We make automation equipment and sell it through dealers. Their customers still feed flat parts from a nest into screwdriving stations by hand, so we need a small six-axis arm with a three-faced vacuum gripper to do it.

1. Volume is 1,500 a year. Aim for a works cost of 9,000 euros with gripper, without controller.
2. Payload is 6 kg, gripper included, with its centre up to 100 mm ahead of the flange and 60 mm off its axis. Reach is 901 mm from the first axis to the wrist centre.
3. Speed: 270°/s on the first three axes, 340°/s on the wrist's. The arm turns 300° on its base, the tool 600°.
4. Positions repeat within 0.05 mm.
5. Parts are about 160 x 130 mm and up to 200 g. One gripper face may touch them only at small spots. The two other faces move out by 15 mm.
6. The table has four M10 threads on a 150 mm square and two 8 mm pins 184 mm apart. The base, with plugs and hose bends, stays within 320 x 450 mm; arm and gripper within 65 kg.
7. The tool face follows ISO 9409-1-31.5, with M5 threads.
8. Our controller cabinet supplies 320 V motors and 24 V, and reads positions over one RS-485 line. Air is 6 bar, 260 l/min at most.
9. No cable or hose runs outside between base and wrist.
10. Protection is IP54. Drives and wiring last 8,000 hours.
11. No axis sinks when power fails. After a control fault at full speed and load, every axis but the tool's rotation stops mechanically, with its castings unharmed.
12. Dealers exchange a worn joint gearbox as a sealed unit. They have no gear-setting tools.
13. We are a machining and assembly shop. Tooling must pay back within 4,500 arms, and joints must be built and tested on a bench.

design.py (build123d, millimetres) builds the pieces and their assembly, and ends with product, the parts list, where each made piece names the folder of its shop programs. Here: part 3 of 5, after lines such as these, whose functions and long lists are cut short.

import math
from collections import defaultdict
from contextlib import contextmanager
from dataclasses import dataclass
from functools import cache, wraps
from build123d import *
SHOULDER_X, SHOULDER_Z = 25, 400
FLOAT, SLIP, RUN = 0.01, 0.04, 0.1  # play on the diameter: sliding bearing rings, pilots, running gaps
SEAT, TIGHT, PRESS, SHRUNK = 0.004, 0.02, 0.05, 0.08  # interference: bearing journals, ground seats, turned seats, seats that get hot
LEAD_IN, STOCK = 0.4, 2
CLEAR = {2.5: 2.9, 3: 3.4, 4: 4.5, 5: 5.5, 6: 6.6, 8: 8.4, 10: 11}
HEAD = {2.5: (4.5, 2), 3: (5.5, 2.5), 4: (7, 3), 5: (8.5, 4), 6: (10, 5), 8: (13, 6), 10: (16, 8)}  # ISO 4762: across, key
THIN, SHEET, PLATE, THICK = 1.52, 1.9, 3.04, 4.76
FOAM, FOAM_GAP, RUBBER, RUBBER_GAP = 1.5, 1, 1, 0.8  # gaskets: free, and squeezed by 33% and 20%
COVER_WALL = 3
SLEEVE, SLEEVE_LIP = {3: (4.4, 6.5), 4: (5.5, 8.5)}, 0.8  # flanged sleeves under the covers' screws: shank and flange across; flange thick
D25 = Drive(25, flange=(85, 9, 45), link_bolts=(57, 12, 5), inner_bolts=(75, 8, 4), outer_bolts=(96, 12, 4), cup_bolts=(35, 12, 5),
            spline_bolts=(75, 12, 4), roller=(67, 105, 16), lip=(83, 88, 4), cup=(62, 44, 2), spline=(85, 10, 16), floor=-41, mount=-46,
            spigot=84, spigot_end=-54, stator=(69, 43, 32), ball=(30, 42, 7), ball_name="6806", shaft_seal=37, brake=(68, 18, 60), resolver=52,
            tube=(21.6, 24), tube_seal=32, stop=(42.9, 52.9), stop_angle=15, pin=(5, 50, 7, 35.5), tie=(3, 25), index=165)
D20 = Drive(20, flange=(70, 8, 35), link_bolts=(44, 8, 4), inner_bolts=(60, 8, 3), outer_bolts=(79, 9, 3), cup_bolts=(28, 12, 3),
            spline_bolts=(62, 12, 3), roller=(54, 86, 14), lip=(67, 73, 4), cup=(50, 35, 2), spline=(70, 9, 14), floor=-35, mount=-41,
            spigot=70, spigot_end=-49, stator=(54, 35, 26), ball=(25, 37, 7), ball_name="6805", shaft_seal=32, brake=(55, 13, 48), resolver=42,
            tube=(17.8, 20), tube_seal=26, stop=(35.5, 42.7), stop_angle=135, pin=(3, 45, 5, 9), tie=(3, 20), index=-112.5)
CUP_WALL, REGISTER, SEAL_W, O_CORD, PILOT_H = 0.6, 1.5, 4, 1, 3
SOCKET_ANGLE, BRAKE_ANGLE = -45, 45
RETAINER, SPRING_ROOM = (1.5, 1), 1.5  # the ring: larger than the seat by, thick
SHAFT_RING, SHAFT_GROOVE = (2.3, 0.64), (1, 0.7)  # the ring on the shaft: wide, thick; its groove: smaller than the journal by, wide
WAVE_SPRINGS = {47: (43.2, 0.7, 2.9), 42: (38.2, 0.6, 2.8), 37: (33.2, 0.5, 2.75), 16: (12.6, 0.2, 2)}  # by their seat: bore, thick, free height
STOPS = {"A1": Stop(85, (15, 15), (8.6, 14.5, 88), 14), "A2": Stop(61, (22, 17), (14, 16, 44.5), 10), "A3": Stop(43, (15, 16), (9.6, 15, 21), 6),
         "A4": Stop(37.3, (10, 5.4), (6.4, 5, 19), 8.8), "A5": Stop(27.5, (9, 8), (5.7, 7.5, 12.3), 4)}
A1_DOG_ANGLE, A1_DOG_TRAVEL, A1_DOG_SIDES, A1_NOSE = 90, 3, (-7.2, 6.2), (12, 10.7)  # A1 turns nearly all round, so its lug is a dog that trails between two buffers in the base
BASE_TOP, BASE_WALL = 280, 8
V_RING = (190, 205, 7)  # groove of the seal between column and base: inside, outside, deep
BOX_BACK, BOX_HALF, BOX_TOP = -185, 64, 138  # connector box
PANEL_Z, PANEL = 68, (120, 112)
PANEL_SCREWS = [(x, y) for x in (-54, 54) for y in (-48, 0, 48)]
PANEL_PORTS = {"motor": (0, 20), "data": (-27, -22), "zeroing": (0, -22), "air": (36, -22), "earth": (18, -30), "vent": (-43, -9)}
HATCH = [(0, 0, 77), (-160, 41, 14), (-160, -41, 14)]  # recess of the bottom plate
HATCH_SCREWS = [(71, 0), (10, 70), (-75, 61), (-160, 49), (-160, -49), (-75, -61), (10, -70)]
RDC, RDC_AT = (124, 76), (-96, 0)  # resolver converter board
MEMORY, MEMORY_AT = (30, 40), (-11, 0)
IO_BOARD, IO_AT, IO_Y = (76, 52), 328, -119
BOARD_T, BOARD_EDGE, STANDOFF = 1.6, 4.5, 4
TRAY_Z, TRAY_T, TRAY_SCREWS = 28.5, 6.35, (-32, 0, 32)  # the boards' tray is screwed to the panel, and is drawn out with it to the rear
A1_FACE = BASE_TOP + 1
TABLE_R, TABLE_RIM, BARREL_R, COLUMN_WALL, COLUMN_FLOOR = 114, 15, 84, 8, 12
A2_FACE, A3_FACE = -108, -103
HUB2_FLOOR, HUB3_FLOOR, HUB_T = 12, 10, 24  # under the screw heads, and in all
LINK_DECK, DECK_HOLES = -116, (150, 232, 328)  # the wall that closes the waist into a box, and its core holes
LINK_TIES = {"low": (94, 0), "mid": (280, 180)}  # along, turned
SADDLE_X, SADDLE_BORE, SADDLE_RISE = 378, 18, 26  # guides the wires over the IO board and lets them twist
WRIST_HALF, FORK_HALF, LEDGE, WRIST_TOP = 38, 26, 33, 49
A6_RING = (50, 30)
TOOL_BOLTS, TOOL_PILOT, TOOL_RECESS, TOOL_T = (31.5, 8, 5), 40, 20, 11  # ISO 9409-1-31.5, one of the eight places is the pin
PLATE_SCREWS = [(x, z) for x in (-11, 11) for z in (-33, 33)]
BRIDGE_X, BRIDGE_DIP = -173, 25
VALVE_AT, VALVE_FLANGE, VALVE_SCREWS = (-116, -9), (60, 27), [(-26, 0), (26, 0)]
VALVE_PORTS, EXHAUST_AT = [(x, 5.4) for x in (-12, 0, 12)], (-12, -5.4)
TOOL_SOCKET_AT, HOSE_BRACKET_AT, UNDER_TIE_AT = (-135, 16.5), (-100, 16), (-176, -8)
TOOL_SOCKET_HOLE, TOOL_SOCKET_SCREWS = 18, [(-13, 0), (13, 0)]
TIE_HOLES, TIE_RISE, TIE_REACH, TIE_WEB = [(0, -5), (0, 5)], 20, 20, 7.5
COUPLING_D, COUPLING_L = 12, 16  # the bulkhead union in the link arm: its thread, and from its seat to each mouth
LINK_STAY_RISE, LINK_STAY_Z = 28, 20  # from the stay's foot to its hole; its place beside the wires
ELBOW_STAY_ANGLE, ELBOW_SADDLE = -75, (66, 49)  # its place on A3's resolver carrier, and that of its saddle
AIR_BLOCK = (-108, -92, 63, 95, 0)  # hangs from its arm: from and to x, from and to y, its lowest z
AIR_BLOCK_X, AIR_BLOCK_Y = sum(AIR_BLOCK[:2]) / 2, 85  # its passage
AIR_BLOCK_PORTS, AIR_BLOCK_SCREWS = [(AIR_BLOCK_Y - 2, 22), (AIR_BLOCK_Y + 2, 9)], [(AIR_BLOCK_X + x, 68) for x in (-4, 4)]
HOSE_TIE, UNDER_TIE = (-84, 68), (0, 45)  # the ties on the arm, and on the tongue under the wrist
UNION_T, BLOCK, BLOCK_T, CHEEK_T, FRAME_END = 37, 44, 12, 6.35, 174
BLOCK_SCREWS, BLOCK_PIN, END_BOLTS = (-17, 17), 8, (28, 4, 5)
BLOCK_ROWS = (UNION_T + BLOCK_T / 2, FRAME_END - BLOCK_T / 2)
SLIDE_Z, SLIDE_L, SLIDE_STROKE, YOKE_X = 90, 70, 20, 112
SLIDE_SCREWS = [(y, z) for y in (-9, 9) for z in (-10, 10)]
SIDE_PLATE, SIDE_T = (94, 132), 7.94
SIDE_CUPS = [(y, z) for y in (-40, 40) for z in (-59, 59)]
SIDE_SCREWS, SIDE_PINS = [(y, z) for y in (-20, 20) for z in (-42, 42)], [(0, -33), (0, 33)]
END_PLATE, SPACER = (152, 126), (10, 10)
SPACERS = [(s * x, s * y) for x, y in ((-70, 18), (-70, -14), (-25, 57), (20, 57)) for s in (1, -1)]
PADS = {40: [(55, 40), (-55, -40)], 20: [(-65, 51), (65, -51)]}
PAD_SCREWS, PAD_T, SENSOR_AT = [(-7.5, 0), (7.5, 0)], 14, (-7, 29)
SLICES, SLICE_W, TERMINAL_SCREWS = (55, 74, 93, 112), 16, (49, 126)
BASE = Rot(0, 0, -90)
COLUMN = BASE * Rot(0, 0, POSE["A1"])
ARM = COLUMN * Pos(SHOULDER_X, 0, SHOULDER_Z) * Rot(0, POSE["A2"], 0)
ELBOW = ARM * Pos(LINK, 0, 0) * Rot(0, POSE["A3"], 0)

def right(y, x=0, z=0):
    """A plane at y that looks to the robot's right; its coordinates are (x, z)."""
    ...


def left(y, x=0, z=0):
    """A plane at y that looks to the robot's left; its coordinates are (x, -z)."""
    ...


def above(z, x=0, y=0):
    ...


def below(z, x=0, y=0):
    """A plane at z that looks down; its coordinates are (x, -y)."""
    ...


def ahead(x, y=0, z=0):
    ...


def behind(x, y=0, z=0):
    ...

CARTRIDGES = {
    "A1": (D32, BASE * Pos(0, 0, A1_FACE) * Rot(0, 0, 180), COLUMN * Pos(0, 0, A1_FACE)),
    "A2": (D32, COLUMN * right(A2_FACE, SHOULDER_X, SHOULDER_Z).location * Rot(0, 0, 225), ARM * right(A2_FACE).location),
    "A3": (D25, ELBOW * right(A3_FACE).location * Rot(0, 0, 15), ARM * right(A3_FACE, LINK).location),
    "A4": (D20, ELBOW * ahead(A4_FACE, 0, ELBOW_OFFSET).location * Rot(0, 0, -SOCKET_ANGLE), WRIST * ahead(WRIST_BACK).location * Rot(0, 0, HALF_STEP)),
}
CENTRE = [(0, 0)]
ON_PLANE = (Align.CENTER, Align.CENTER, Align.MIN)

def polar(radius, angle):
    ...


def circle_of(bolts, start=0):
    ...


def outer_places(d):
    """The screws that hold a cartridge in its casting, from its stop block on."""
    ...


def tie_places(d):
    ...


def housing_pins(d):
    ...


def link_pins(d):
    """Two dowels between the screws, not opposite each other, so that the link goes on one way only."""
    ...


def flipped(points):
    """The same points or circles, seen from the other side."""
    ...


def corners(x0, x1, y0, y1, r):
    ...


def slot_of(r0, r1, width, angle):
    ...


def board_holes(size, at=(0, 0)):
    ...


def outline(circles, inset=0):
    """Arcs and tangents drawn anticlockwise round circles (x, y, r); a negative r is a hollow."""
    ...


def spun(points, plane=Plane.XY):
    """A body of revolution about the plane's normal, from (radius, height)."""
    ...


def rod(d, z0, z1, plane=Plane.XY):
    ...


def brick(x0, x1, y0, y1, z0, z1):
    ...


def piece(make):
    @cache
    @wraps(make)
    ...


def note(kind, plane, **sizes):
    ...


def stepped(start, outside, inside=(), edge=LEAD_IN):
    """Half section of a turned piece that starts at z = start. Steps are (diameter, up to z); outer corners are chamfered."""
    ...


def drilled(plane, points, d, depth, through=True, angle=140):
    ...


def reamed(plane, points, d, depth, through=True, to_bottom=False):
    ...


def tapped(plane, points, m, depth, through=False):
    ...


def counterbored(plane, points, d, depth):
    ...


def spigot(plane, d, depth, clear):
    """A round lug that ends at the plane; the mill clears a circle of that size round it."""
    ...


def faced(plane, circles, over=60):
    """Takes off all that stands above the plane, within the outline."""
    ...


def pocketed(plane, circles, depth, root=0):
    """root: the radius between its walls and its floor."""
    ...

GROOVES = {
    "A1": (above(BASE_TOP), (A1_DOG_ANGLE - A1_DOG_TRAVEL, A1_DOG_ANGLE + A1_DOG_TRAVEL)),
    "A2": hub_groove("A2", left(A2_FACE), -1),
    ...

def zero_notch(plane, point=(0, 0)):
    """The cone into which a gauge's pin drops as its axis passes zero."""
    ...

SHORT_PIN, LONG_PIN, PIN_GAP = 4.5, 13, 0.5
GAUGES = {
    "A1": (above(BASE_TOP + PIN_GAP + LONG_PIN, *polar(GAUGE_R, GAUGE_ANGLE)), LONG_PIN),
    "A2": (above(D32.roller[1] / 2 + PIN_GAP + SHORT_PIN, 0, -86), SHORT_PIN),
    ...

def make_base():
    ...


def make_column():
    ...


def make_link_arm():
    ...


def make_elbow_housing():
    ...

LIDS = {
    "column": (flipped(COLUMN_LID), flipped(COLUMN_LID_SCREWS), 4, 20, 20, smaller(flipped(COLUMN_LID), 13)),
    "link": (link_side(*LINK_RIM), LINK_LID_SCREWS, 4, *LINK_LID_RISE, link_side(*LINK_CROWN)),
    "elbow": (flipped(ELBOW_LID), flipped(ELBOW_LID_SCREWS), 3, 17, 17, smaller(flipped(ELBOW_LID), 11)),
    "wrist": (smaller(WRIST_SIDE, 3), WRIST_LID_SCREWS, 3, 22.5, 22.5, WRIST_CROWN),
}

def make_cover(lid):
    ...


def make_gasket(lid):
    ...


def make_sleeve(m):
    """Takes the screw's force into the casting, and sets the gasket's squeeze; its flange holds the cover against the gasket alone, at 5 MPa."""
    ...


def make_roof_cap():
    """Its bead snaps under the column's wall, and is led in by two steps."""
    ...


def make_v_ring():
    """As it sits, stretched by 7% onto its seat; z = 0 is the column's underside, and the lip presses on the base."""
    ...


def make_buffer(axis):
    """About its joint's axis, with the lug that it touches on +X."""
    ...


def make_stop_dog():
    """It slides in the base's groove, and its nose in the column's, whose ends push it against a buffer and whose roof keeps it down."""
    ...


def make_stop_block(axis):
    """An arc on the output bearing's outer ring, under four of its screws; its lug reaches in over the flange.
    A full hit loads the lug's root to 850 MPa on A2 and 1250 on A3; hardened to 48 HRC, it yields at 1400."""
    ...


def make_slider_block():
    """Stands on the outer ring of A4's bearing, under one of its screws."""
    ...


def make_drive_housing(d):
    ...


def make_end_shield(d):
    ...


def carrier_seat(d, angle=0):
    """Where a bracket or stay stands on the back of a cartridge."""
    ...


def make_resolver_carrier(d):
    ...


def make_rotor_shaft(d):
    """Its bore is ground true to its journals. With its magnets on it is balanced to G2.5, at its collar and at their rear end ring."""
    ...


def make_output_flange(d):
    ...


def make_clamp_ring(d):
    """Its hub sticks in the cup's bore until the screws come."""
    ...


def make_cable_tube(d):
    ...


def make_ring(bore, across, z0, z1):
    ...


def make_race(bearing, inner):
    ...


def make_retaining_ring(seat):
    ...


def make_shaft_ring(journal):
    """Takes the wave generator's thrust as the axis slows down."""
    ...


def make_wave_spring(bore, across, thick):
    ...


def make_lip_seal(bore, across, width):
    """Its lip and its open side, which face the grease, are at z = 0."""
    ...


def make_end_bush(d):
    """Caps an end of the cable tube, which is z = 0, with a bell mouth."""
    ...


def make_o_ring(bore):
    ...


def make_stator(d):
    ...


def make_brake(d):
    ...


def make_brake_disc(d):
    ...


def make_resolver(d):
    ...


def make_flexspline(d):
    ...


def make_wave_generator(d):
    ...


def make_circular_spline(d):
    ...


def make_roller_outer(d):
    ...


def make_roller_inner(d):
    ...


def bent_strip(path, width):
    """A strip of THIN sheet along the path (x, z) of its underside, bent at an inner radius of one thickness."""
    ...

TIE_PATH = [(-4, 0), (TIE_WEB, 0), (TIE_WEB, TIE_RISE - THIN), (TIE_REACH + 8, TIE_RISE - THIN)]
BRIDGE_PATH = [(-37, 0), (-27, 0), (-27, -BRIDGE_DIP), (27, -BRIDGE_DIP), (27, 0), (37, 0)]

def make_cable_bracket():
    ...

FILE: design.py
@piece
def make_link_stay():
    with BuildPart() as stay:
        extrude(bent_strip([*TIE_PATH[:2], (TIE_WEB, LINK_STAY_RISE + 9)], 18), 18, dir=(0, -1, 0))
        with Locations(*[(*hole, THIN) for hole in TIE_HOLES]):
            Hole(CLEAR[3] / 2, THIN)
        with Locations(ahead(TIE_WEB, 0, LINK_STAY_RISE)):
            Hole(COUPLING_D / 2 + 0.15, THIN)
    return stay.part


@piece
def make_elbow_stay():
    """About the axis of A3; it carries the saddle that leads the loop of hose and wires into A4."""
    foot = carrier_seat(D25).origin.X
    with BuildPart() as stay:
        with BuildSketch():
            add(Face(outline([(0, foot, 9), (50, 30, 7), (*ELBOW_SADDLE, 7)])))
            for places, across in (([(y, foot) for _, y in TIE_HOLES], CLEAR[3]), ([polar(D25.brake[2] / 2, 60)], HEAD[3][0] + 1), ([ELBOW_SADDLE], CLEAR[5])):
                with Locations(*places):
                    Circle(across / 2, mode=Mode.SUBTRACT)
        extrude(amount=SHEET)
    return stay.part


@piece
def make_cable_bridge():
    with BuildPart() as bridge:
        extrude(bent_strip(BRIDGE_PATH, 9), 9, dir=(0, -1, 0))
        with Locations(*[(z, 0, THIN) for _, z in PLATE_SCREWS[:2]]):
            Hole(CLEAR[3] / 2, THIN)
        with BuildSketch(above(-BRIDGE_DIP)), GridLocations(11, 0, 2, 1):
            RectangleRounded(5, 5, 1)
        extrude(amount=THIN, mode=Mode.SUBTRACT)
    return bridge.part


@piece
def make_wire_saddle():
    with BuildPart() as saddle:
        with Locations(ahead(0, 0, SADDLE_RISE)):
            Cylinder(SADDLE_BORE / 2 + 2, 8)
            Cylinder(SADDLE_BORE / 2, 8, mode=Mode.SUBTRACT)
        fillet(saddle.edges().filter_by(GeomType.CIRCLE), 0.9)
        add(brick(-5, 5, -0.5, 0.5, SADDLE_RISE, 2 * SADDLE_RISE), mode=Mode.SUBTRACT)
        revolve(stepped(-6, [(CLEAR[5] + 2 * PRESS, 0), (10, 2), (5.5, SADDLE_RISE - SADDLE_BORE / 2 - 0.5)]), Axis.Z)
    return saddle.part


@piece
def make_hose_bracket():
    """The arm that carries the air block and the tool's cable; X and Y are the wrist's."""
    (x, y), (rear, front, *_) = HOSE_BRACKET_AT, AIR_BLOCK
    ear, tie = HOSE_TIE[0] + 9, HOSE_TIE[1]
    with BuildPart() as bracket:
        with BuildSketch() as blank:
            Polygon((rear, y - 10), (front, y - 10), (front, tie - 26), (ear, tie - 9), (ear, tie + 9), (rear, tie + 9), align=None)
            fillet(blank.vertices(), 3.5)
            with Locations(HOSE_TIE), GridLocations(8, 0, 2, 1):
                RectangleRounded(3.5, 7, 1, mode=Mode.SUBTRACT)
        extrude(amount=PLATE)
        drilled(above(PLATE), [*[(x + i, y + j) for i, j in TIE_HOLES], *AIR_BLOCK_SCREWS], CLEAR[3], PLATE)
    return bracket.part


@piece
def make_air_block():
    """Hangs beside the left cover, and shares one valve's air between two thin hoses, which bend more easily across A5."""
    rear, front, near, far, low = AIR_BLOCK
    top = above(WRIST_TOP)
    with BuildPart() as block:
        with BuildSketch(ahead(front)) as shape:
            with Locations((near, low)):
                Rectangle(far - near, WRIST_TOP - low, align=Align.MIN)
            fillet(shape.vertices().group_by(Axis.Y)[0], 8)
        extrude(amount=rear - front)
        note("profile", ahead(front), rim=shape.sketch_local.wire(), depth=front - rear)
        faced(behind(rear), corners(-far, -near, low, WRIST_TOP, 2))
        drilled(top, [(AIR_BLOCK_X, AIR_BLOCK_Y)], 6, WRIST_TOP - low - 6, through=False)
        tapped(top, [(AIR_BLOCK_X, AIR_BLOCK_Y)], 7, 6)
        tapped(top, AIR_BLOCK_SCREWS, 3, 7)
        drilled(ahead(front), AIR_BLOCK_PORTS, 4.2, 9, through=False)
        tapped(ahead(front), AIR_BLOCK_PORTS, 5, 4.5)
    return block.part


@piece
def make_hose_tongue():
    with BuildPart() as tongue:
        with BuildSketch():
            with Locations((0, UNDER_TIE[1] / 2 + 1)):
                RectangleRounded(18, UNDER_TIE[1] + 14, 3)
            with Locations(UNDER_TIE), GridLocations(18, 0, 2, 1):
                Rectangle(10, 9, mode=Mode.SUBTRACT)
        extrude(amount=PLATE)
        drilled(above(PLATE), [(y, x) for x, y in TIE_HOLES], CLEAR[3], PLATE)
    return tongue.part


PANEL_HOLES = {"data": 20, "zeroing": 12, "air": 12}
MOTOR_SOCKET, MOTOR_SOCKET_SCREWS = (65, 35), [(x, y) for x in (-41.5, 41.5) for y in (-16, 16)]  # size 10B bulkhead housing
HOOD, INSERT = (73, 43), (-28, 28, -14, 14)


@piece
def make_connector_panel():
    with BuildPart() as panel:
        with BuildSketch():
            RectangleRounded(*PANEL, 6)
            for port, across in PANEL_HOLES.items():
                with Locations(PANEL_PORTS[port]):
                    Circle(across / 2 + 0.1, mode=Mode.SUBTRACT)
            with Locations(PANEL_PORTS["motor"]):
                RectangleRounded(*MOTOR_SOCKET, 2, mode=Mode.SUBTRACT)
        extrude(amount=THICK)
        drilled(above(THICK), [*PANEL_SCREWS, PANEL_PORTS["earth"]], CLEAR[4], THICK)
        drilled(above(THICK, 0, TRAY_Z - PANEL_Z), [(x, 0) for x in TRAY_SCREWS], CLEAR[3], THICK)
        tapped(above(THICK), [PANEL_PORTS["vent"]], 6, THICK, through=True)
        tapped(above(THICK, *PANEL_PORTS["motor"]), MOTOR_SOCKET_SCREWS, 4, THICK, through=True)
    return panel.part


@piece
def make_panel_gasket():
    with BuildPart() as gasket:
        with BuildSketch():
            RectangleRounded(*PANEL, 6)
            RectangleRounded(PANEL[0] - 24, PANEL[1] - 20, 6, mode=Mode.SUBTRACT)
            with Locations(*PANEL_SCREWS):
                Circle(2.1, mode=Mode.SUBTRACT)
        extrude(amount=RUBBER)
    return gasket.part


@piece
def make_bottom_gasket():
    with BuildPart() as gasket:
        with BuildSketch():
            add(Face(outline(HATCH, 0.5)))
            add(Face(outline(HATCH, 12)), mode=Mode.SUBTRACT)
            with Locations(*HATCH_SCREWS):
                Circle(2.1, mode=Mode.SUBTRACT)
        extrude(amount=RUBBER)
    return gasket.part


@piece
def make_valve_gasket():
    with BuildPart() as gasket:
        with BuildSketch():
            RectangleRounded(*VALVE_FLANGE, 3)
            RectangleRounded(41, 21, 3.5, mode=Mode.SUBTRACT)
            with Locations(*VALVE_SCREWS):
                Circle(1.6, mode=Mode.SUBTRACT)
        extrude(amount=RUBBER)
    return gasket.part


STANDOFFS = board_holes(RDC, RDC_AT) + board_holes(MEMORY, MEMORY_AT)


@piece
def make_bottom_plate():
    with BuildPart() as plate:
        with BuildSketch():
            add(Face(outline(HATCH, 0.5)))
            with Locations(*HATCH_SCREWS):
                Circle(CLEAR[4] / 2, mode=Mode.SUBTRACT)
        extrude(amount=SHEET)
    return plate.part


@piece
def make_board_tray():
    rear, front = BOX_BACK - RUBBER_GAP, MEMORY_AT[0] + MEMORY[0] / 2
    with BuildPart() as tray:
        with BuildSketch() as blank:
            with Locations(((rear + front) / 2, 0)):
                Rectangle(front - rear, RDC[1])
            fillet(blank.vertices().group_by(Axis.X)[-1], 16)
            with Locations(RDC_AT):
                RectangleRounded(RDC[0], RDC[1] - 24, 8, mode=Mode.SUBTRACT)
        extrude(amount=TRAY_T)
        tapped(above(TRAY_T), STANDOFFS, 3, TRAY_T, through=True)
        tapped(behind(rear, 0, TRAY_T / 2), [(x, 0) for x in TRAY_SCREWS], 3, 8.5)
    return tray.part


@piece
def make_board(size):
    with BuildPart() as board:
        with BuildSketch():
            Rectangle(*size)
            with Locations(*board_holes(size)):
                Circle(1.6, mode=Mode.SUBTRACT)
        extrude(amount=BOARD_T)
    return board.part


# ================================================================ sockets, valves and fittings
@piece
def make_motor_socket():
    with BuildPart() as housing:
        with BuildSketch():
            RectangleRounded(93, HOOD[1], 4)
        extrude(amount=4)
        with BuildSketch():
            RectangleRounded(*HOOD, 5)
        extrude(amount=28)
        with BuildSketch():
            RectangleRounded(MOTOR_SOCKET[0] - 1, MOTOR_SOCKET[1] - 1, 2)
        extrude(amount=-10)
        add(brick(*INSERT, 16, 28), mode=Mode.SUBTRACT)
        drilled(above(4), MOTOR_SOCKET_SCREWS, CLEAR[4], 4)
    return housing.part


@piece
def make_motor_plug():
    with BuildPart() as hood:
        with BuildSketch():
            RectangleRounded(*HOOD, 5)
        extrude(amount=44)
        fillet(hood.edges().group_by(Axis.Z)[-1], 4)
        add(brick(*INSERT, -12, 0))
        add(rod(28, 34, 52, behind(0, 0, 24)))
    return hood.part


@piece
def make_bulkhead(thread, outside, length, bore=0):
    """A round panel socket or air coupling without its lock nut; z = 0 is the panel's outer face."""
    with BuildPart() as body:
        with BuildSketch():
            RegularPolygon(thread / 2 + 2.5, 6, major_radius=False)
        extrude(amount=3)
        Cylinder(outside / 2, length, align=ON_PLANE)
        add(rod(thread, -12, 0))
        chamfer(body.edges().group_by(Axis.Z)[-1], 0.8)
        if bore:
            Hole(bore / 2)
        note("thread", Plane.XY, d=thread, depth=12, pitch=1)
    return body.part


@piece
def make_nut(m, flats, thick):
    with BuildPart() as nut:
        with BuildSketch():
            RegularPolygon(flats / 2, 6, major_radius=False)
            Circle(m / 2, mode=Mode.SUBTRACT)
        extrude(amount=thick)
        note("tap", above(thick), points=CENTRE, d=m, depth=thick, pitch=1)
    return nut.part


GAUGE_COLLAR, GAUGE_THREAD = 1.2, 4


@piece
def make_gauge(pin):
    """The probe is screwed into its mouth."""
    with BuildPart() as gauge:
        with BuildSketch():
            RegularPolygon(4, 6, major_radius=False)
        extrude(amount=GAUGE_COLLAR)
        revolve(stepped(-GAUGE_THREAD, [(6, GAUGE_COLLAR)]), Axis.Z)
        add(spun([(0, -pin), (1.25, 0.7 - pin), (1.25, 0), (0, 0)]))
        tapped(above(GAUGE_COLLAR), CENTRE, 4, 4.5, through=True)
        note("thread", Plane.XY, d=6, depth=GAUGE_THREAD)
    return gauge.part


@piece
def make_gauge_cap():
    with BuildPart() as cap:
        revolve(stepped(-4, [(4, 0), (9.5, 0.8)], edge=0.3), Axis.Z)
        with BuildSketch(above(0.8)):
            RegularPolygon(1, 6, major_radius=False)
        extrude(amount=-2.5, mode=Mode.SUBTRACT)
        note("thread", Plane.XY, d=4, depth=4)
    return cap.part


AIR_WAY = 4  # bore of the 6 mm hose, and of every passage as far as the valve terminals
VALVE_INLET, VALVE_SOCKET = behind(-20, VALVE_PORTS[0][1], -21), behind(-20, -3, -13)


@piece
def make_valve_block():
    with BuildPart() as block:
        with BuildSketch():
            RectangleRounded(*VALVE_FLANGE, 3)
        extrude(amount=3)
        with BuildSketch():  # three valves on their manifold
            RectangleRounded(40, 20, 3)
        extrude(amount=-25)
        add(VALVE_SOCKET * brick(-5, 5, -2.35, 2.35, -4.5, 0), mode=Mode.SUBTRACT)
        drilled(VALVE_INLET, CENTRE, AIR_WAY, 36)
        drilled(above(3), VALVE_SCREWS, CLEAR[3], 3)
        tapped(above(3), [*VALVE_PORTS, EXHAUST_AT], 7, 7)
        drilled(above(-2), VALVE_PORTS[1:], AIR_WAY + 0.2, 21.5)
        drilled(above(-2), [VALVE_PORTS[0], EXHAUST_AT], AIR_WAY + 0.2, 7.5)
        add([rod(AIR_WAY, EXHAUST_AT[0], VALVE_PORTS[2][0] + 2, ahead(0, EXHAUST_AT[1], -7)),  # the gallery that takes the exhaust of all valves and pilots outside
             rod(AIR_WAY - 0.2, EXHAUST_AT[1], VALVE_PORTS[0][1], left(0, EXHAUST_AT[0], -7))], mode=Mode.SUBTRACT)
    return block.part


@piece
def make_bulkhead_union():
    """A push-in collet at each end; z = 0 is its seat."""
    with BuildPart() as union:
        with BuildSketch():
            RegularPolygon(COUPLING_D / 2 + 1, 6, major_radius=False)
        extrude(amount=4)
        revolve(stepped(-COUPLING_L, [(COUPLING_D, COUPLING_L)]), Axis.Z)
        Hole(AIR_WAY / 2 + 0.1)
        note("thread", Plane.XY, d=COUPLING_D, depth=COUPLING_L, pitch=1)
    return union.part

@piece
def make_breather(m, high):
    """A screw-in silencer or membrane vent; the air leaves through its porous element and the holes round its cap."""
    with BuildPart() as breather:
        with BuildSketch():
            RegularPolygon(4.5, 6, major_radius=False)
        extrude(amount=3)
        revolve(stepped(-4.5, [(m, 0), (8.5, high)], [(AIR_WAY, high - 1), (0, high)]), Axis.Z)
        add([Rot(0, 0, 60 * k) * rod(1.8, 1, 5, ahead(0, 0, high - 2.5)) for k in range(6)], mode=Mode.SUBTRACT)
        note("thread", Plane.XY, d=m, depth=4.5)
    return breather.part


@piece
def make_blanking_plug():
    with BuildPart() as plug:
        revolve(stepped(-5, [(7, 0), (10, 3)]), Axis.Z)
        with BuildSketch(above(3)):
            RegularPolygon(1.5, 6, major_radius=False)
        extrude(amount=-2.5, mode=Mode.SUBTRACT)
        note("thread", Plane.XY, d=7, depth=5)
    return plug.part


TOOL_HEADER = below(-7)


@piece
def make_tool_socket():
    with BuildPart() as body:  # M12, twelve poles
        with BuildSketch():
            RectangleRounded(33, 22, 3)
        extrude(amount=2)
        revolve(stepped(-7, [(TOOL_SOCKET_HOLE - 0.5, 3), (12, 12)]), Axis.Z)
        add(TOOL_HEADER * brick(-7.1, 7.1, -2.6, 2.6, -4.5, 0), mode=Mode.SUBTRACT)
        drilled(above(2), TOOL_SOCKET_SCREWS, CLEAR[3], 2)
        note("thread", above(12), d=12, depth=9, pitch=1)
    return body.part


@piece
def make_tool_plug():
    with BuildPart() as plug:
        revolve(stepped(3, [(15, 15), (14, 31)], [(12, 13), (0, 31)], 1.5), Axis.Z)
        note("tap", below(3), points=CENTRE, d=12, depth=10, pitch=1)
        add(spun([(0, 0), (6, 0), (5.5, 14), (3.5, 22), (0, 22)], ahead(0, 0, 23)))
    return plug.part


FITTING_L, ELBOW_RISE, ELBOW_L, PORT = 13, 11, 13, 3.5


@piece
def make_fitting(angled, hose=4):
    """Push-in fitting: M5 for 4 mm hose, M7 for 6 mm."""
    m, bore, port, r = {4: (5, 2.5, PORT, 4.2), 6: (7, AIR_WAY + 0.1, 5, 5.2)}[hose]
    with BuildPart() as fitting:
        with BuildSketch():
            RegularPolygon(r - 0.2, 6, major_radius=False)
        extrude(amount=4)
        add(rod(m, -port, 0))
        if angled:
            mouth = ahead(ELBOW_L, 0, ELBOW_RISE)
            add(rod(2 * r + 0.6, 4, ELBOW_RISE + r + 0.8))
        else:
            mouth = above(FITTING_L)
        reach = ELBOW_L if angled else FITTING_L - 4
        add(spun([(0, -reach), (r, -reach), (r, -3), (r - 1.2, -3), (r - 1.2, -1.5), (r, -1.5), (r, 0), (0, 0)], mouth))
        add([rod(bore, -port, ELBOW_RISE + bore / 2 + 0.75), rod(bore - 0.1, -reach, 0, mouth)], mode=Mode.SUBTRACT)
        note("thread", Plane.XY, d=m, depth=port)
    return fitting.part


# ================================================================ gripper
# The union's stator is a short ring on the nose. Its sleeve reaches into the rotor's drum, past two air grooves between three seals, and has four slip-ring tracks in its bore
UNION_RING, UNION_SLEEVE, UNION_DRUM = (56, -29, 1), (40, 52, 32.5), 58  # across, from and to z; bore, across, to z; across
UNION_WAYS, UNION_TRACKS, UNION_PORT_Z = (27, 15), (8, 14, 20, 26), -4.5
M8_SOCKET, M5_SOCKET = (8, 7), (5, 5)  # IEC 61076-2-104 and -105: across, deep


def radial(angle, radius, z, aside=0):
    """A plane that looks away from Z."""
    return Plane(Rot(0, 0, angle) * ahead(radius, aside, z).location)


UNION_SIDES = (15, 210)  # where the two loops meet the stator
UNION_INLETS, UNION_INLET = [radial(UNION_SIDES[0], 30, UNION_PORT_Z, aside) for aside in (5, -5)], radial(UNION_SIDES[1], 31, UNION_PORT_Z)
UNION_OUTLETS = [radial(angle, 32.5, z) for angle, z in zip((180, 90), UNION_WAYS)]
UNION_CABLE, UNION_LEAD = radial(UNION_SIDES[0], 30, UNION_PORT_Z, -13), radial(55, UNION_DRUM / 2, UNION_T - 3)
UNION_SCREWS = [radial(angle, UNION_RING[0] / 2, -20) for angle in (180, 300)]  # flush set screws


@piece
def make_union_stator():
    (across, start, stop), (bore, sleeve, tip) = UNION_RING, UNION_SLEEVE
    middle = (bore + sleeve) / 4
    with BuildPart() as stator:
        revolve(stepped(start, [(across, stop), (sleeve, tip)], [(A6_RING[0], -8.5), (TOOL_PILOT + 1, stop), (bore, tip)], 0.8), Axis.Z)
        extrude(radial(UNION_SIDES[0], 30, UNION_PORT_Z) * Face(outline([(-13, 0, 3.8), (5, 0, 3.8)])), -9)
        add(rod(10, -5, 0, UNION_INLET))
        for angle, z in zip(UNION_SIDES, UNION_WAYS):
            add([rod(AIR_WAY + 0.2, UNION_PORT_Z - 2.4, z + 2.2, above(0, *polar(middle, angle))), rod(AIR_WAY, 0, 5, radial(angle, middle, z))], mode=Mode.SUBTRACT)
        add(radial(UNION_SIDES[0], middle, UNION_PORT_Z) * brick(-7.4, 7.4, -2.2, 2.2, -1.5, 2.4), mode=Mode.SUBTRACT)
        add([rod(bore + 0.8, z - 1.5, z + 1.5) for z in UNION_TRACKS], mode=Mode.SUBTRACT)
        for port in UNION_INLETS:
            tapped(port, CENTRE, 5, 4)
        drilled(UNION_INLET, CENTRE, AIR_WAY, 8)
        tapped(UNION_INLET, CENTRE, 7, 5.2, through=True)
        for screw in UNION_SCREWS:
            tapped(screw, CENTRE, 3, 3.2, through=True)
        zero_notch(radial(270, across / 2, stop - 3))  # with the rotor's, it repeats the marks of A6, which the union covers
    return stator.part


@piece
def make_union_rotor():
    places, (bore, sleeve, tip) = circle_of(TOOL_BOLTS, 90), UNION_SLEEVE
    with BuildPart() as rotor:
        revolve(stepped(UNION_RING[2] + 0.4, [(UNION_DRUM, UNION_T)], [(sleeve + RUN, tip + 0.3), (TOOL_RECESS, UNION_T)]), Axis.Z)
        revolve(stepped(-3, [(TOOL_RECESS - RUN, 0), (bore - RUN, UNION_T - 3.5)]), Axis.Z)
        for port, z in zip(UNION_OUTLETS, UNION_WAYS):
            add(rod(11, -5, 0, port))
            add(rod(sleeve + 3.2, z - 3, z + 3).cut(rod(sleeve, z - 3, z + 3)), mode=Mode.SUBTRACT)
            tapped(port, CENTRE, 7, 5.5, through=True)
        drilled(above(UNION_T), places[1:], CLEAR[5], UNION_T)
        drilled(above(UNION_T), places[:1], 5, 5)
        drilled(below(0), flipped(places[:1]), 5, 5)
        zero_notch(radial(270, UNION_DRUM / 2, 5))
    return rotor.part


def cheek_threads():
    for side in (ahead, behind):
        tapped(side(0, 0, BLOCK_T / 2).offset(BLOCK / 2), [(y, 0) for y in BLOCK_SCREWS], 4, 7.5)
        reamed(side(0, 0, BLOCK_T / 2).offset(BLOCK / 2), [(BLOCK_PIN, 0)], 4, 5, through=False)


@piece
def make_gripper_adapter():
    places = circle_of(TOOL_BOLTS, -90)
    with BuildPart() as block:
        Box(BLOCK, BLOCK, BLOCK_T, align=ON_PLANE)
        spigot(below(-3), TOOL_RECESS - RUN, 3, BLOCK * math.sqrt(2))  # its play lets the dowel in
        drilled(below(0), places[1:], CLEAR[5], BLOCK_T)
        reamed(below(0), places[:1], 5, 5, through=False)
        cheek_threads()
    return block.part


@piece
def make_gripper_end_block():
    with BuildPart() as block:
        Box(BLOCK, BLOCK, BLOCK_T, align=ON_PLANE)
        tapped(below(0), circle_of(END_BOLTS), 5, BLOCK_T, through=True)
        drilled(below(0), CENTRE, 16, BLOCK_T)
        cheek_threads()
    return block.part


@piece
def make_gripper_cheek():
    """Lies flat: X across, Y along the tool, from the middle of the slide."""
    low, high = UNION_T - SLIDE_Z, FRAME_END - SLIDE_Z
    with BuildPart() as cheek:
        with BuildSketch():
            with Locations((0, (low + high) / 2)):
                RectangleRounded(BLOCK, high - low - 1, 2)
            with Locations((0, -28), (0, 50)):
                Circle(14, mode=Mode.SUBTRACT)
        extrude(amount=CHEEK_T)
        drilled(above(CHEEK_T), SLIDE_SCREWS + [(x, z - SLIDE_Z) for x in BLOCK_SCREWS for z in BLOCK_ROWS], CLEAR[4], CHEEK_T)
        reamed(above(CHEEK_T), [(BLOCK_PIN, z - SLIDE_Z) for z in BLOCK_ROWS], 4, CHEEK_T)
        for side, way in ((ahead, 1), (behind, -1)):
            tapped(side(0, 0, CHEEK_T / 2).offset(BLOCK / 2), [(way * (z - SLIDE_Z), 0) for z in TERMINAL_SCREWS], 3, 6.5)
    return cheek.part


SLIDE_X = BLOCK / 2 + CHEEK_T
SLIDE_RODS = [(-21, 8), (0, 6), (21, 8)]  # place, diameter
SLIDE_PORTS = [side(0, -12, 58).offset(15) for side in (ahead, behind)]


@piece
def make_slide_body():
    with BuildPart() as body:
        with BuildSketch():
            RectangleRounded(30, 60, 2)
            with GridLocations(30, 14, 2, 1), Locations((0, 8), (0, 18)):  # sensor grooves
                Rectangle(4, 3, mode=Mode.SUBTRACT)
        extrude(amount=SLIDE_L)
        for y, across in SLIDE_RODS:
            drilled(above(SLIDE_L), [(0, y)], across + RUN, SLIDE_L - 14)
        add(rod(16 + RUN, 20, 26 + SLIDE_STROKE), mode=Mode.SUBTRACT)
        tapped(below(0), SLIDE_SCREWS, 4, 8)
        for port in SLIDE_PORTS:
            tapped(port, CENTRE, 5, 4.5)
    return body.part


@piece
def make_slide_yoke():
    top = YOKE_X - SLIDE_X
    with BuildPart() as yoke:
        with BuildSketch(above(top)):
            RectangleRounded(50, 94, 3)
        extrude(amount=-8)
        for y, across in SLIDE_RODS:
            add(rod(across, 20, top - 1, above(0, 0, y)))
        add(rod(16, 20, 26))
        tapped(above(top), SIDE_SCREWS, 4, 8, through=True)
        drilled(above(top), SIDE_PINS, 4, 4)
    return yoke.part


@piece
def make_side_plate():
    with BuildPart() as plate:
        with BuildSketch():
            RectangleRounded(*SIDE_PLATE, 5)
        extrude(amount=SIDE_T)
        drilled(above(SIDE_T), SIDE_SCREWS, CLEAR[4], SIDE_T)
        counterbored(above(SIDE_T), SIDE_SCREWS, 8, 4.5)
        reamed(above(SIDE_T), SIDE_PINS[:1], 4, SIDE_T)
        pocketed(above(SIDE_T, *SIDE_PINS[1]), slot_of(-0.4, 0.4, 4 + TIGHT, 90), SIDE_T + 0.3)  # a slot, so that the dowels' distance is free
        tapped(above(SIDE_T), SIDE_CUPS, 5, SIDE_T, through=True)
    return plate.part


@piece
def make_carrier_plate():
    with BuildPart() as plate:
        with BuildSketch():
            RectangleRounded(*END_PLATE, 5)
            with Locations(*circle_of(END_BOLTS)):
                Circle(CLEAR[5] / 2, mode=Mode.SUBTRACT)
            with Locations(*SPACERS):
                Circle(CLEAR[3] / 2, mode=Mode.SUBTRACT)
            with Locations(*PADS[40], *PADS[20]):
                Circle(3.8, mode=Mode.SUBTRACT)
                with Locations(Rot(0, 0, 45)), Locations(*PAD_SCREWS):
                    Circle(CLEAR[3] / 2, mode=Mode.SUBTRACT)
        extrude(amount=PLATE)
        tapped(above(PLATE), [SENSOR_AT], 5, PLATE, through=True)
    return plate.part


@piece
def make_face_plate():
    with BuildPart() as plate:
        with BuildSketch() as blank:
            Rectangle(*END_PLATE)
            for across, places in PADS.items():
                for x, y in places:
                    with Locations((x, y)):
                        Circle(across / 2 + 1, mode=Mode.SUBTRACT)
                    with Locations((x + math.copysign(0.8 * across, x), y + math.copysign(0.8 * across, y))):
                        Rectangle(2.2 * across, 2.2 * across, mode=Mode.SUBTRACT)
            fillet(blank.vertices(), 1)
            with Locations(SENSOR_AT):
                Circle(3.5, mode=Mode.SUBTRACT)
        extrude(amount=PLATE)
        tapped(above(PLATE), SPACERS, 3, PLATE, through=True)
    return plate.part


@piece
def make_spacer():
    with BuildPart() as spacer:
        revolve(stepped(0, [SPACER], [(CLEAR[3], SPACER[1])], 0.3), Axis.Z)
    return spacer.part


@piece
def make_pad(across):
    """Bernoulli gripper with a 1 mm nozzle; z = 0 is its back."""
    with BuildPart() as pad:
        revolve(stepped(-PLATE, [(7.2, 0), (across, PAD_T)], [(2.5, PAD_T - 4), (1, PAD_T - 1.5), (0.55 * across, PAD_T)], 0.5), Axis.Z)
        with Locations(above(PAD_T)), PolarLocations(0.39 * across, 3, 20):
            Cylinder(across / 20 + 0.3, 0.6, align=ON_PLANE)
        tapped(below(-PLATE), CENTRE, 5, 4.5)
        tapped(below(0), PAD_SCREWS, 3, 6.5)
    return pad.part


@piece
def make_suction_cup():
    with BuildPart() as cup:
        with BuildSketch(Plane.XZ):
            Polygon((1, -PORT), (2.5, -PORT), (2.5, 0), (3.5, 0), (3.5, 1.2), (2.6, 1.6), (4.5, 3.5), (3.8, 3.5), (1, 1.6), align=None)
        revolve(axis=Axis.Z)
        note("thread", Plane.XY, d=5, depth=PORT)
    return cup.part


@piece
def make_part_sensor():
    with BuildPart() as sensor:
        revolve(stepped(-15, [(5, 0), (8, 2.5), (5, 12)]), Axis.Z)
        note("thread", Plane.XY, d=5, depth=15)
    return sensor.part


TERMINAL_X, TERMINAL_TOP, TERMINAL_Z = (-21, 9), 47, (41, 121)
TERMINAL_PORTS = [[side(x, y, z) for z in SLICES] for side, x, y in zip((behind, ahead), TERMINAL_X, (36, 32))]
TERMINAL_AIR, TERMINAL_LEAD, TERMINAL_SENSOR = below(TERMINAL_Z[0], 1, 38), below(TERMINAL_Z[1], 15.5, 43), above(TERMINAL_Z[1], -14, 33)


@piece
def make_valve_terminal():
    """Four valve and ejector slices on a sub-base, in the tool's frame."""
    face, (x0, x1) = left(BLOCK / 2 + 3), TERMINAL_X
    with BuildPart() as terminal:
        add(brick(-30, 30, BLOCK / 2, face.origin.Y, TERMINAL_SCREWS[0] - 4, TERMINAL_SCREWS[1] + 4))
        add(brick(x0 + 3, x1 - 1, face.origin.Y, TERMINAL_TOP - 3, *TERMINAL_Z))
        with BuildSketch(face), Locations(*[((x0 + x1) / 2, -z) for z in SLICES]):
            RectangleRounded(x1 - x0, SLICE_W, 2.5)
        extrude(amount=TERMINAL_TOP - face.origin.Y)
        chamfer(terminal.edges().group_by(Axis.Y)[-1], 1)
        add(TERMINAL_LEAD * brick(-23, 6, -6, 19, -12, 0))  # its electric head
        add(brick(-17, 17, 2, BLOCK / 2, TERMINAL_SCREWS[0] + 7, TERMINAL_SCREWS[1] + 4))  # its coils lie between the cheeks
        add([rod(across, -deep, 0, mouth) for (across, deep), mouth in ((M8_SOCKET, TERMINAL_LEAD), (M5_SOCKET, TERMINAL_SENSOR))], mode=Mode.SUBTRACT)
        drilled(TERMINAL_AIR, CENTRE, 6, SLICES[-1] + 3 - TERMINAL_Z[0])
        tapped(TERMINAL_AIR, CENTRE, 7, 6, through=True)
        add([brick(-4, 2, 30.5, 37.5, z - 1.5, z + 1.5) for z in SLICES], mode=Mode.SUBTRACT)
        for ports, reach in zip(TERMINAL_PORTS, (19, 9)):
            for port in ports:
                drilled(port, CENTRE, 2.5, reach)
                tapped(port, CENTRE, 5, 4, through=True)
        drilled(face, [(s * (BLOCK + CHEEK_T) / 2, -z) for s in (1, -1) for z in TERMINAL_SCREWS], CLEAR[3], 3)
    return terminal.part


# ================================================================ fasteners
@piece
def make_screw(m, length):
    """ISO 4762."""
    across, key = HEAD[m]
    with BuildPart() as screw:
        add(spun([(0, -length), (m / 2, -length), (m / 2, 0), (across / 2, 0), (across / 2, 0.9 * m), (across / 2 - 0.1 * m, m), (0, m)]))
        with BuildSketch(above(m)):
            RegularPolygon(key / 2, 6, major_radius=False)
        extrude(amount=-0.55 * m, mode=Mode.SUBTRACT)
    return screw.part


@piece
def make_button_screw(m, length):
    """ISO 7380."""
    with BuildPart() as screw:
        with BuildSketch(Plane.XZ):
            with BuildLine():
                Polyline((0.4 * m, 0.55 * m), (0, 0.55 * m), (0, -length), (m / 2, -length), (m / 2, 0), (0.95 * m, 0), (0.95 * m, 0.08 * m))
                RadiusArc((0.95 * m, 0.08 * m), (0.4 * m, 0.55 * m), -m)
            make_face()
        revolve(axis=Axis.Z)
        with BuildSketch(above(0.55 * m)):
            RegularPolygon(0.31 * m, 6, major_radius=False)
        extrude(amount=-0.35 * m, mode=Mode.SUBTRACT)
    return screw.part


@piece
def make_set_screw(length):
    """ISO 4026 M3."""
    with BuildPart() as screw:
        revolve(stepped(-length, [(3, 0)], edge=0.3), Axis.Z)
        with BuildSketch():
            RegularPolygon(0.75, 6, major_radius=False)
        extrude(amount=-1.5, mode=Mode.SUBTRACT)
    return screw.part


@piece
def make_diamond_pin(across, length):
    """Its upper half bears on two lands only, and is relieved along X."""
    with BuildPart() as pin:
        revolve(stepped(0, [(across + TIGHT, length / 2), (across - FLOAT, length)], edge=0.3), Axis.Z)
        with BuildSketch(above(length / 2 - 0.2)):
            Circle(across)
            Polygon(*[(s * x * across, s * y * across) for s in (1, -1) for x, y in ((0.12, -0.5), (0.35, 0), (0.12, 0.5))], align=None, mode=Mode.SUBTRACT)
        extrude(amount=length, mode=Mode.SUBTRACT)
    return pin.part


@piece
def make_dowel(across, length, thread=0):
    with BuildPart() as dowel:
        revolve(stepped(0, [(across, length)]), Axis.Z)
        if thread:
            tapped(above(length), CENTRE, thread, 6)
    return dowel.part


# ================================================================ parts list, places and order of assembly
WHITE, BLACK, ALU, STEEL = "#f1eee4 paint", "#141414 paint", "aluminium", "steel"
A356, AL6061, C45, CRMO = "aluminium A356", "aluminium 6061-T6", "steel C45", "alloy steel 42CrMo4"
PIECES, SHAPES, PLACES, BODIES = {}, {}, defaultdict(list), defaultdict(list)
JOINS, ORDER = [], []
benches = [ORDER]


def made(name, material, finish, make, *sizes):
    PIECES[name], SHAPES[name] = {"folder": name.lower().replace(" ", "_"), "material": material, "finish": finish}, (make, sizes)
    return name


def bought(name, what, make, *sizes, **more):
    PIECES[name], SHAPES[name] = {"bought": what, **more}, (make, sizes)
    return name


def shape_of(name):
    make, sizes = SHAPES[name]
    return make(*sizes)


def on(frame, plane, turn=0):
    return frame * plane.location * Rot(0, 0, turn)


def spot(frame, *point):
    return [round(v, 4) for v in (frame * Pos(*point or (0, 0, 0))).position]


def way(frame, *direction):
    return [round(v, 7) for v in (frame * Pos(*direction or (0, 0, 1))).position - frame.position]


def place(name, body, at):
    PLACES[name].append(at)
    BODIES[body].append(f"{name}-{len(PLACES[name])}")
    return BODIES[body][-1]


def put(copies, frame, travel):
    """One step: the copies come in along the frame's Z; from below if travel is negative."""
    benches[-1].append({"put": copies, "from": way(frame, 0, 0, math.copysign(1, travel)), "travel": abs(travel)})


def fit(name, body, at, travel, into=None, how="press"):
    copy = place(name, body, at)
    put([copy], at, travel)
    if into:
        JOINS.append([copy, into, how])
    return copy


def lead_in(name, body, at, *moves):
    """One step, round corners; moves: the way back out, in the piece's own frame."""
    copy = place(name, body, at)
    benches[-1].append({"put": [copy], "path": [way(at, *move) for move in moves]})
    return copy


def fit_all(name, body, frame, points, travel, into=None):
    copies = [place(name, body, frame * Pos(*p)) for p in points]
    put(copies, frame, travel)
    JOINS.extend([copy, into, "press"] for copy in copies if into)
    return copies


def screws(m, length, body, frame, points, button=False):
    # Cap screws are 12.9. But for the covers', all go in with locking compound, which also seals through holes; it is not listed as a join
    kind, standard, make = ("Button screw", "ISO7380", make_button_screw) if button else ("Screw", "ISO4762", make_screw)
    return fit_all(bought(f"{kind} M{m}x{length}", f"{standard} M{m}x{length}", make, m, length), body, frame, points, length + 2)


def set_screw(length, body, at):
    fit(bought(f"Set screw M3x{length}", f"ISO4026 M3x{length}", make_set_screw, length), body, at, length + 8)


def dowel(across, length):
    return bought(f"Dowel {across}x{length}", f"ISO2338 {across}x{length}", make_dowel, across, length)


def hard_dowel(across, length, thread=0):
    sold_as = f"hardened dowel pin {across}x{length} with M{thread} pulling thread, ISO 8735" if thread else f"hardened dowel pin {across}x{length}, ISO 8734"
    return bought(f"Dowel {across}x{length}", sold_as, make_dowel, across, length, thread, finish=STEEL, material="bearing steel 100Cr6")


def bearing(code, sizes, at, travel, body, turning, name="Bearing {}", play=" C3"):
    """Gives its outer and its inner ring."""
    what = "ball bearing {}-2RS{} {}x{}x{}".format(code, play, *sizes)
    rings = [place(bought(f"{name.format(code)} {ring}", what, make_race, sizes, ring == "inner", finish=STEEL, material="bearing steel 100Cr6"), carrier, at)
             for ring, carrier in (("outer", body), ("inner", turning))]
    put(rings, at, travel)
    return rings


def wave_spring(seat, newtons, body, at):
    """Lies in a bearing's seat, under its outer ring; at is that ring's face."""
    bore, thick, free = WAVE_SPRINGS[seat]
    sizes = (bore, seat - 0.2, thick)
    fit(bought(f"Wave spring {seat}", "bearing preload wave washer {:g}x{:g}x{:g}, {} free, {} N at {}".format(*sizes, free, newtons, SPRING_ROOM), make_wave_spring, *sizes,
               finish=STEEL, material="spring steel", flexible=True), body, at * Pos(0, 0, -SPRING_ROOM), 10)


def bring_in(name, frame, travel):
    """What lies on the last bench comes in as one; travel may be a list of moves, the way back out in that frame."""
    steps = benches.pop()
    benches[-1].append({"group": name, "steps": steps})
    if isinstance(travel, list):
        benches[-1].append({"put": ["@" + name], "path": [way(frame, *move) for move in travel]})
    else:
        put(["@" + name], frame, travel)


@contextmanager
def bench(name, frame, travel):
    """What is put together inside is built aside."""
    benches.append([])
    yield
    bring_in(name, frame, travel)


# watts and N m of the motor, then grams: stator, magnets, brake, disc, resolver, its rotor, generator, cup, spline, outer ring, inner ring
CATALOGUE = {32: (1000, 2.6, 1150, 260, 640, 60, 100, 23, 330, 140, 420, 930, 600),
             25: (500, 1.25, 470, 105, 350, 35, 75, 17, 130, 80, 170, 360, 210),
             20: (200, 0.45, 220, 38, 150, 22, 34, 16, 75, 50, 115, 230, 120)}


def cartridge(axis, fixed, output, ratio):
    """Builds one hollow drive; gives the copies that the product and the harness name."""
    d, at, out = CARTRIDGES[axis]
    n, rotor, clocked = d.size, f"{axis} rotor", at * Rot(0, 0, SOCKET_ANGLE)
    watts, torque, *grams = CATALOGUE[n]
    motor = f"frameless servo motor {d.stator[0]} x {d.stator[2]}, 320 V {watts} W {torque} N m, with a thermistor under reinforced insulation"
    brake = f"spring-applied holding brake {d.brake[0]} x {d.brake[1]}, {2 * torque} N m, 24 V 8 W"
    resolver = f"hollow-shaft resolver {d.resolver} x 8"
    gear = f"strain wave reducer set, {'cup type' if d is D20 else 'high-torque cup type'}, size {n}, {ratio}:1, hollow generator"
    roller = "crossed-roller bearing {}x{}x{} with mounting holes".format(*d.roller)
    c = {"housing": fit(made(f"Drive housing {n}", C45, WHITE if d is D25 else "blackened steel", make_drive_housing, d), fixed, at, 10)}
    _, front = bearing(d.ball_name, d.ball, at * Pos(0, 0, d.front_ball), -70, fixed, rotor)
    fit(bought(f"Retaining ring {d.ball[1]}", f"flat-wire snap ring (circlip) for a {d.ball[1]} mm bore", make_retaining_ring, d.ball[1],
               finish=STEEL, material="spring steel", flexible=True), fixed, at * Pos(0, 0, d.front_ball), -70, c["housing"], "snap")
    c["stator"] = fit(bought(f"Motor stator {n}", motor, make_stator, d, finish="copper", grams=grams[0]), fixed, clocked, -60, c["housing"])
    with bench(f"{axis} rotor", at, -130):
        shaft = fit(made(f"Rotor shaft {n}", CRMO, STEEL, make_rotor_shaft, d), rotor, at, 10)
        c["rotor"] = fit(bought(f"Motor rotor {n}", motor, make_ring, d.ball[0] + 3 + SLIP, d.stator[1] - 1, d.stator_end + 5, d.stator_top - 5,
                                finish="nickel", grams=grams[1]), rotor, at, -95, shaft, "glue")
        _, rear = bearing(d.ball_name, d.ball, at * Pos(0, 0, d.rear_ball), -50, fixed, rotor)
    with bench(f"{axis} end shield", at, -50):
        fit(made(f"End shield {n}", AL6061, ALU, make_end_shield, d), fixed, at, 10)
        wave_spring(d.ball[1], 2 * d.ball[0], fixed, at * Pos(0, 0, d.rear_ball))
    JOINS.extend([[front, shaft, "press"], [rear, shaft, "press"]])
    screws(3, 12, fixed, on(at, below(d.shield_end)), circle_of(d.shield_bolts))
    fit(bought(f"Retaining ring {d.ball[0]}", f"flat-wire snap ring (circlip) for a {d.ball[0]} mm shaft, {d.ball[0] - SHAFT_GROOVE[0] - 0.5} inside when free", make_shaft_ring, d.ball[0],
               finish=STEEL, material="spring steel", flexible=True), rotor, at * Pos(0, 0, d.front_ball + d.ball[2]), 40, shaft, "snap")
    c["brake"] = place(bought(f"Brake {n}", brake, make_brake, d, finish="blackened steel", grams=grams[2]), fixed, clocked)
    disc = place(bought(f"Brake disc {n}", brake, make_brake_disc, d, finish=STEEL, grams=grams[3]), rotor, at)
    put([c["brake"], disc], at, -45)
    JOINS.append([disc, shaft, "press"])
    carrier = fit(made(f"Resolver carrier {n}", AL6061, ALU, make_resolver_carrier, d), fixed, at, -15)
    screws(3, d.brake[1] + 17, fixed, on(at, below(d.back)), circle_of(d.brake_bolts, -BRAKE_ANGLE))
    c["resolver"] = place(bought(f"Resolver {n}", resolver, make_resolver, d, finish="dark grey plastic", material="steel", grams=grams[4]), fixed, clocked)
    target = place(bought(f"Resolver rotor {n}", resolver, make_ring, d.ball[0] - 1, d.ball[0] + 5.4, d.back, d.back + 8, finish=STEEL, grams=grams[5]), rotor, at)
    put([c["resolver"], target], at, -15)
    JOINS.extend([[c["resolver"], carrier, "press"], [target, shaft, "press"]])
    sizes = (d.ball[0], d.shaft_seal, SEAL_W)
    fit(bought(f"Shaft seal {n}", "radial shaft seal {}x{}x{}".format(*sizes), make_lip_seal, *sizes, finish="brown rubber", material="rubber FKM"),
        fixed, on(at, below(d.floor)), -30, c["housing"])
    c["generator"] = fit(bought(f"{axis} wave generator", gear, make_wave_generator, d, finish=STEEL, grams=grams[6]), rotor, at, 30, shaft)
    sizes = (d.tube[1], d.tube_seal, SEAL_W)  # keeps the grease out of the hollow shaft
    fit(bought(f"Tube seal {n}", "radial shaft seal {}x{}x{}".format(*sizes), make_lip_seal, d.tube[1] - 2 * RUN, *sizes[1:], finish="brown rubber", material="rubber FKM"),
        rotor, on(at, below(d.floor + d.spline[1] + SEAL_W)), -30, c["generator"])
    with bench(f"{axis} gear", at, 30):  # cup and spline are meshed in sight, and go down over the generator together while the rotor is turned
        c["cup"] = place(bought(f"{axis} flexspline", gear, make_flexspline, d, finish=STEEL, grams=grams[7]), output, out)
        put([place(bought(f"{axis} circular spline", gear, make_circular_spline, d, finish=STEEL, grams=grams[8]), fixed, at), c["cup"]], at, 10)
        fit(made(f"Clamp ring {n}", CRMO, STEEL, make_clamp_ring, d), output, out, -45, c["cup"])
    screws(d.spline_bolts[2], d.spline[2], fixed, at * Pos(0, 0, d.floor + d.spline[1]), circle_of(d.spline_bolts))
    bore = d.lip[1] - 1.5
    fit(bought(f"O-ring {n}", f"ORING {bore}x{O_CORD}", make_o_ring, bore), fixed, at * Pos(0, 0, d.roller_foot - REGISTER - 0.4 * O_CORD), 10)
    with bench(f"{axis} output", at, 20 - d.back):
        outer = place(bought(f"Output bearing {n} outer", roller, make_roller_outer, d, finish=STEEL, grams=grams[9]), fixed, at)
        put([outer, place(bought(f"Output bearing {n} inner", roller, make_roller_inner, d, finish=STEEL, grams=grams[10]), output, out)], at, 10)
        fit(bought(f"Output seal {n}", "radial shaft seal {}x{}x{}".format(*d.lip), make_lip_seal, *d.lip, finish="black rubber", material="rubber NBR"),
            fixed, at * Pos(0, 0, d.roller_top - d.lip[2]), 10, outer)
        with bench(f"{axis} flange", at, 20 - d.back):  # tube and pins are pressed in while the flange lies on an anvil
            flange = fit(made(f"Output flange {n}", CRMO, "blackened steel", make_output_flange, d), output, out, 10)
            size = "{}x{}".format(*d.link_pin)
            pin = bought(f"Diamond pin {size}", f"straight locating pin {size} with p6 shank and g6 diamond head, hardened and ground", make_diamond_pin, *d.link_pin, finish=STEEL, material="bearing steel 100Cr6")
            for x, y in link_pins(d):  # the pilot centres the link, and these only clock it
                fit(pin, output, out * Pos(x, y, -d.link_pin[1] / 2) * Rot(0, 0, math.degrees(math.atan2(y, x))), 10, flange)
            tube = fit(made(f"Cable tube {n}", CRMO, STEEL, make_cable_tube, d), output, out, 20 - d.back, flange)
        m = d.inner_bolts[2]
        screws(m, {5: 16, 4: 12, 3: 10}[m], output, out * Pos(0, 0, -m - 1), circle_of(d.inner_bolts, 15))
    fit_all(hard_dowel(*d.pin[:2]), fixed, at * Pos(0, 0, d.mount - d.pin[2]), housing_pins(d), d.pin[1], c["housing"])
    screws(*d.tie, fixed, at * Pos(0, 0, d.roller_top), tie_places(d))  # the cartridge is now one unit: it is run, leak-tested, lifted and pulled by its flange
    screws(d.cup_bolts[2], 5 * math.ceil((PILOT_H - d.clamp_end) / 5), output, out * Pos(0, 0, PILOT_H), circle_of(d.cup_bolts))
    bush = bought(f"End bush {n}", "push-on bell-mouth end bush for tube {}x{}".format(*d.tube), make_end_bush, d, finish="white plastic", material="PA6")
    for mouth in (above(d.tube_top), below(d.tube_end)):
        fit(bush, output, on(out, mouth), 10, tube)
    return c


def bolt_in(axis, body):
    """The screws that hold a cartridge in its casting, on flange sealant; the first also hold its stop block."""
    d, at, _ = CARTRIDGES[axis]
    m, length, places = d.outer_bolts[2], 5 * round((d.roller_top - d.mount + 2 * d.outer_bolts[2]) / 5), outer_places(d)
    seat = at * Rot(0, 0, d.stop_angle) * Pos(0, 0, d.roller_top)
    if axis != "A1":
        count, under_head, *shape = (1, 4, make_slider_block) if d is D20 else (4, d.flange[1] - 0.5 - m, make_stop_block, axis)
        fit(made(f"Stop block {d.size}", CRMO, STEEL, *shape), body, seat, 45)
        screws(m, length + 5, body, at * Pos(0, 0, d.roller_top + under_head), places[:count])
        places = places[count:]
    screws(m, length, body, at * Pos(0, 0, d.roller_top), places)


def bolt_on(axis, body, floor, length):
    d, _, out = CARTRIDGES[axis]
    screws(d.link_bolts[2], length, body, out * Pos(0, 0, floor), circle_of(d.link_bolts))


def buffers(axis, body, link, casting):
    """A dab of glue keeps each in its end of the groove."""
    stop, (plane, touches) = STOPS[axis], GROOVES[axis]
    for angle, side in zip(touches, (-1, 1)):
        at = on(link, plane.offset(stop.buffer[1] / 2 - stop.groove[1]), angle) * Rot(90 - 90 * side, 0, 0)
        fit(made(f"{axis} buffer", "PA6", "#b8862b plastic", make_buffer, axis), body, at, 60 * side, casting, "glue")


DRIVE, TIES, SERVOS = {}, {}, {}
SADDLE = bought("Wire saddle", f"wire saddle with push-in fir-tree foot, {SADDLE_BORE} mm", make_wire_saddle, finish="white plastic", material="PA6")


def cable_bracket(name, body, at):
    TIES[name] = fit(made("Cable bracket", "steel DC01", "zinc steel", make_cable_bracket), body, at, 6), at
    screws(3, 6, body, at * Pos(0, 0, THIN), TIE_HOLES)


def drive_bracket(axis, body):
    d, at, _ = CARTRIDGES[axis]
    cable_bracket(axis, body, on(at, carrier_seat(d)))


def lock_nut(thread, body, at):
    """at: the face that it bears on, from below."""
    fit(bought(f"Lock nut M{thread}", f"lock nut M{thread}x1", make_nut, thread, thread + 4, 3, finish="nickel", material="brass"), body, at * Pos(0, 0, -3), -24)


def gauge(axis, body, frame):
    plane, pin = GAUGES[axis]
    at, name = on(frame, plane), "Zeroing gauge" if pin == SHORT_PIN else "Long zeroing gauge"
    fit(bought(name, f"mastering gauge cartridge M6 with sprung pin, reach {pin}", make_gauge, pin, finish=STEEL, material="steel"), body, at, 20)
    fit(bought("Gauge cap", "flat protective screw plug M4", make_gauge_cap, finish="#f1eee4 plastic", material="PA6"), body, at * Pos(0, 0, GAUGE_COLLAR), 20)


def cover(lid, body, frame, plane):
    """Its screws are tightened on steel sleeves, and go in dry: locking compound would crack ABS."""
    (_, points, m, *_), seat = LIDS[lid], on(frame, plane)
    fit(made(f"{lid.title()} gasket", "foam", "#c4c1b8 rubber", make_gasket, lid), body, seat, 30)
    fit(made(f"{lid.title()} cover", "ABS", "#f1eee4 plastic", make_cover, lid), body, seat * Pos(0, 0, FOAM_GAP), 30)
    sold_as = f"flanged compression limiter M{m}, {SLEEVE[m][0]} x {FOAM_GAP + COVER_WALL}"
    fit_all(bought(f"Cover sleeve M{m}", sold_as, make_sleeve, m, finish="zinc steel", material="steel"), body, seat, points, 30)
    screws(m, {3: 10, 4: 12}[m], body, seat * Pos(0, 0, FOAM_GAP + COVER_WALL + SLEEVE_LIP), points)


# ---- base and A1
fit(made("Base", A356, BLACK, make_base), "base", BASE, 10)
with bench("A1 drive", CARTRIDGES["A1"][1], 180):
    DRIVE["A1"] = cartridge("A1", "base", "column", 80)
bolt_in("A1", "base")
drive_bracket("A1", "base")

# ---- column, A2 and link arm
buffers("A1", "base", BASE, "Base-1")
fit(made("Stop dog", CRMO, STEEL, make_stop_dog), "A1 dog", BASE * Rot(0, 0, A1_DOG_ANGLE) * Pos(STOPS["A1"].radius, 0, BASE_TOP - STOPS["A1"].groove[1]), 25)
with bench("column", COLUMN, 20):
    fit(made("Column", A356, WHITE, make_column), "column", COLUMN, 15)
    fit(bought("V-ring", f"V-ring seal VL-{V_RING[0]}", make_v_ring, finish="black rubber", material="rubber NBR"), "column", COLUMN * Pos(0, 0, A1_FACE), -10, "Column-1")
bolt_on("A1", "column", COLUMN_FLOOR, 20)
fit(made("Roof cap", "TPE", "#f1eee4 plastic", make_roof_cap), "column", COLUMN * Pos(0, 0, SHOULDER_Z), 20, "Column-1", "snap")
gauge("A1", "column", COLUMN)
with bench("A2 drive", CARTRIDGES["A2"][1], 190):
    DRIVE["A2"] = cartridge("A2", "column", "link arm", 100)
bolt_in("A2", "column")
drive_bracket("A2", "column")
with bench("link arm", CARTRIDGES["A2"][2], 70):
    fit(made("Link arm", A356, WHITE, make_link_arm), "link arm", ARM, 10)
    for joint in ("A2", "A3"):
        buffers(joint, "link arm", ARM, "Link arm-1")
bolt_on("A2", "link arm", HUB2_FLOOR, 20)

# ---- elbow housing with A3 and A4; it stays on its bench until the wrist has its motors
benches.append([])
fit(made("Elbow housing", A356, WHITE, make_elbow_housing), "elbow", ELBOW, 10)
for joint, driven in (("A3", "link arm"), ("A4", "wrist")):
    with bench(f"{joint} drive", CARTRIDGES[joint][1], 130):
        DRIVE[joint] = cartridge(joint, "elbow", driven, 80)
    bolt_in(joint, "elbow")
STAY = on(ELBOW, right(A3_FACE - D25.back))
with bench("elbow stay", STAY, -70):
    fit(made("Elbow hose stay", "steel DC01", "zinc steel", make_elbow_stay), "elbow", STAY * Pos(0, 0, -SHEET), 10)
    fit(SADDLE, "elbow", STAY * Pos(*ELBOW_SADDLE) * Rot(0, 0, -20), 10, "Elbow hose stay-1")
screws(3, 6, "elbow", on(CARTRIDGES["A3"][1], carrier_seat(D25, ELBOW_STAY_ANGLE).offset(SHEET)), TIE_HOLES)
drive_bracket("A3", "elbow")
elbow_bench = benches.pop()

# ---- what the link arm carries
fit(made("IO board", "FR4", "green", make_board, IO_BOARD), "link arm", on(ARM, right(IO_Y, IO_AT)), 40)
screws(3, 6, "link arm", on(ARM, right(IO_Y - BOARD_T, IO_AT)), board_holes(IO_BOARD))
for tie_name, (along, turned) in LINK_TIES.items():
    cable_bracket(tie_name, "link arm", on(ARM, right(LINK_DECK + STOCK, along), turned))
fit(SADDLE, "link arm", on(ARM, right(LINK_DECK + STOCK, SADDLE_X)), 10, "Link arm-1")
LINK_STAY = on(ARM, right(LINK_DECK + STOCK, LINK_TIES["low"][0], LINK_STAY_Z))
COUPLING = on(LINK_STAY, ahead(TIE_WEB, 0, LINK_STAY_RISE), -90)
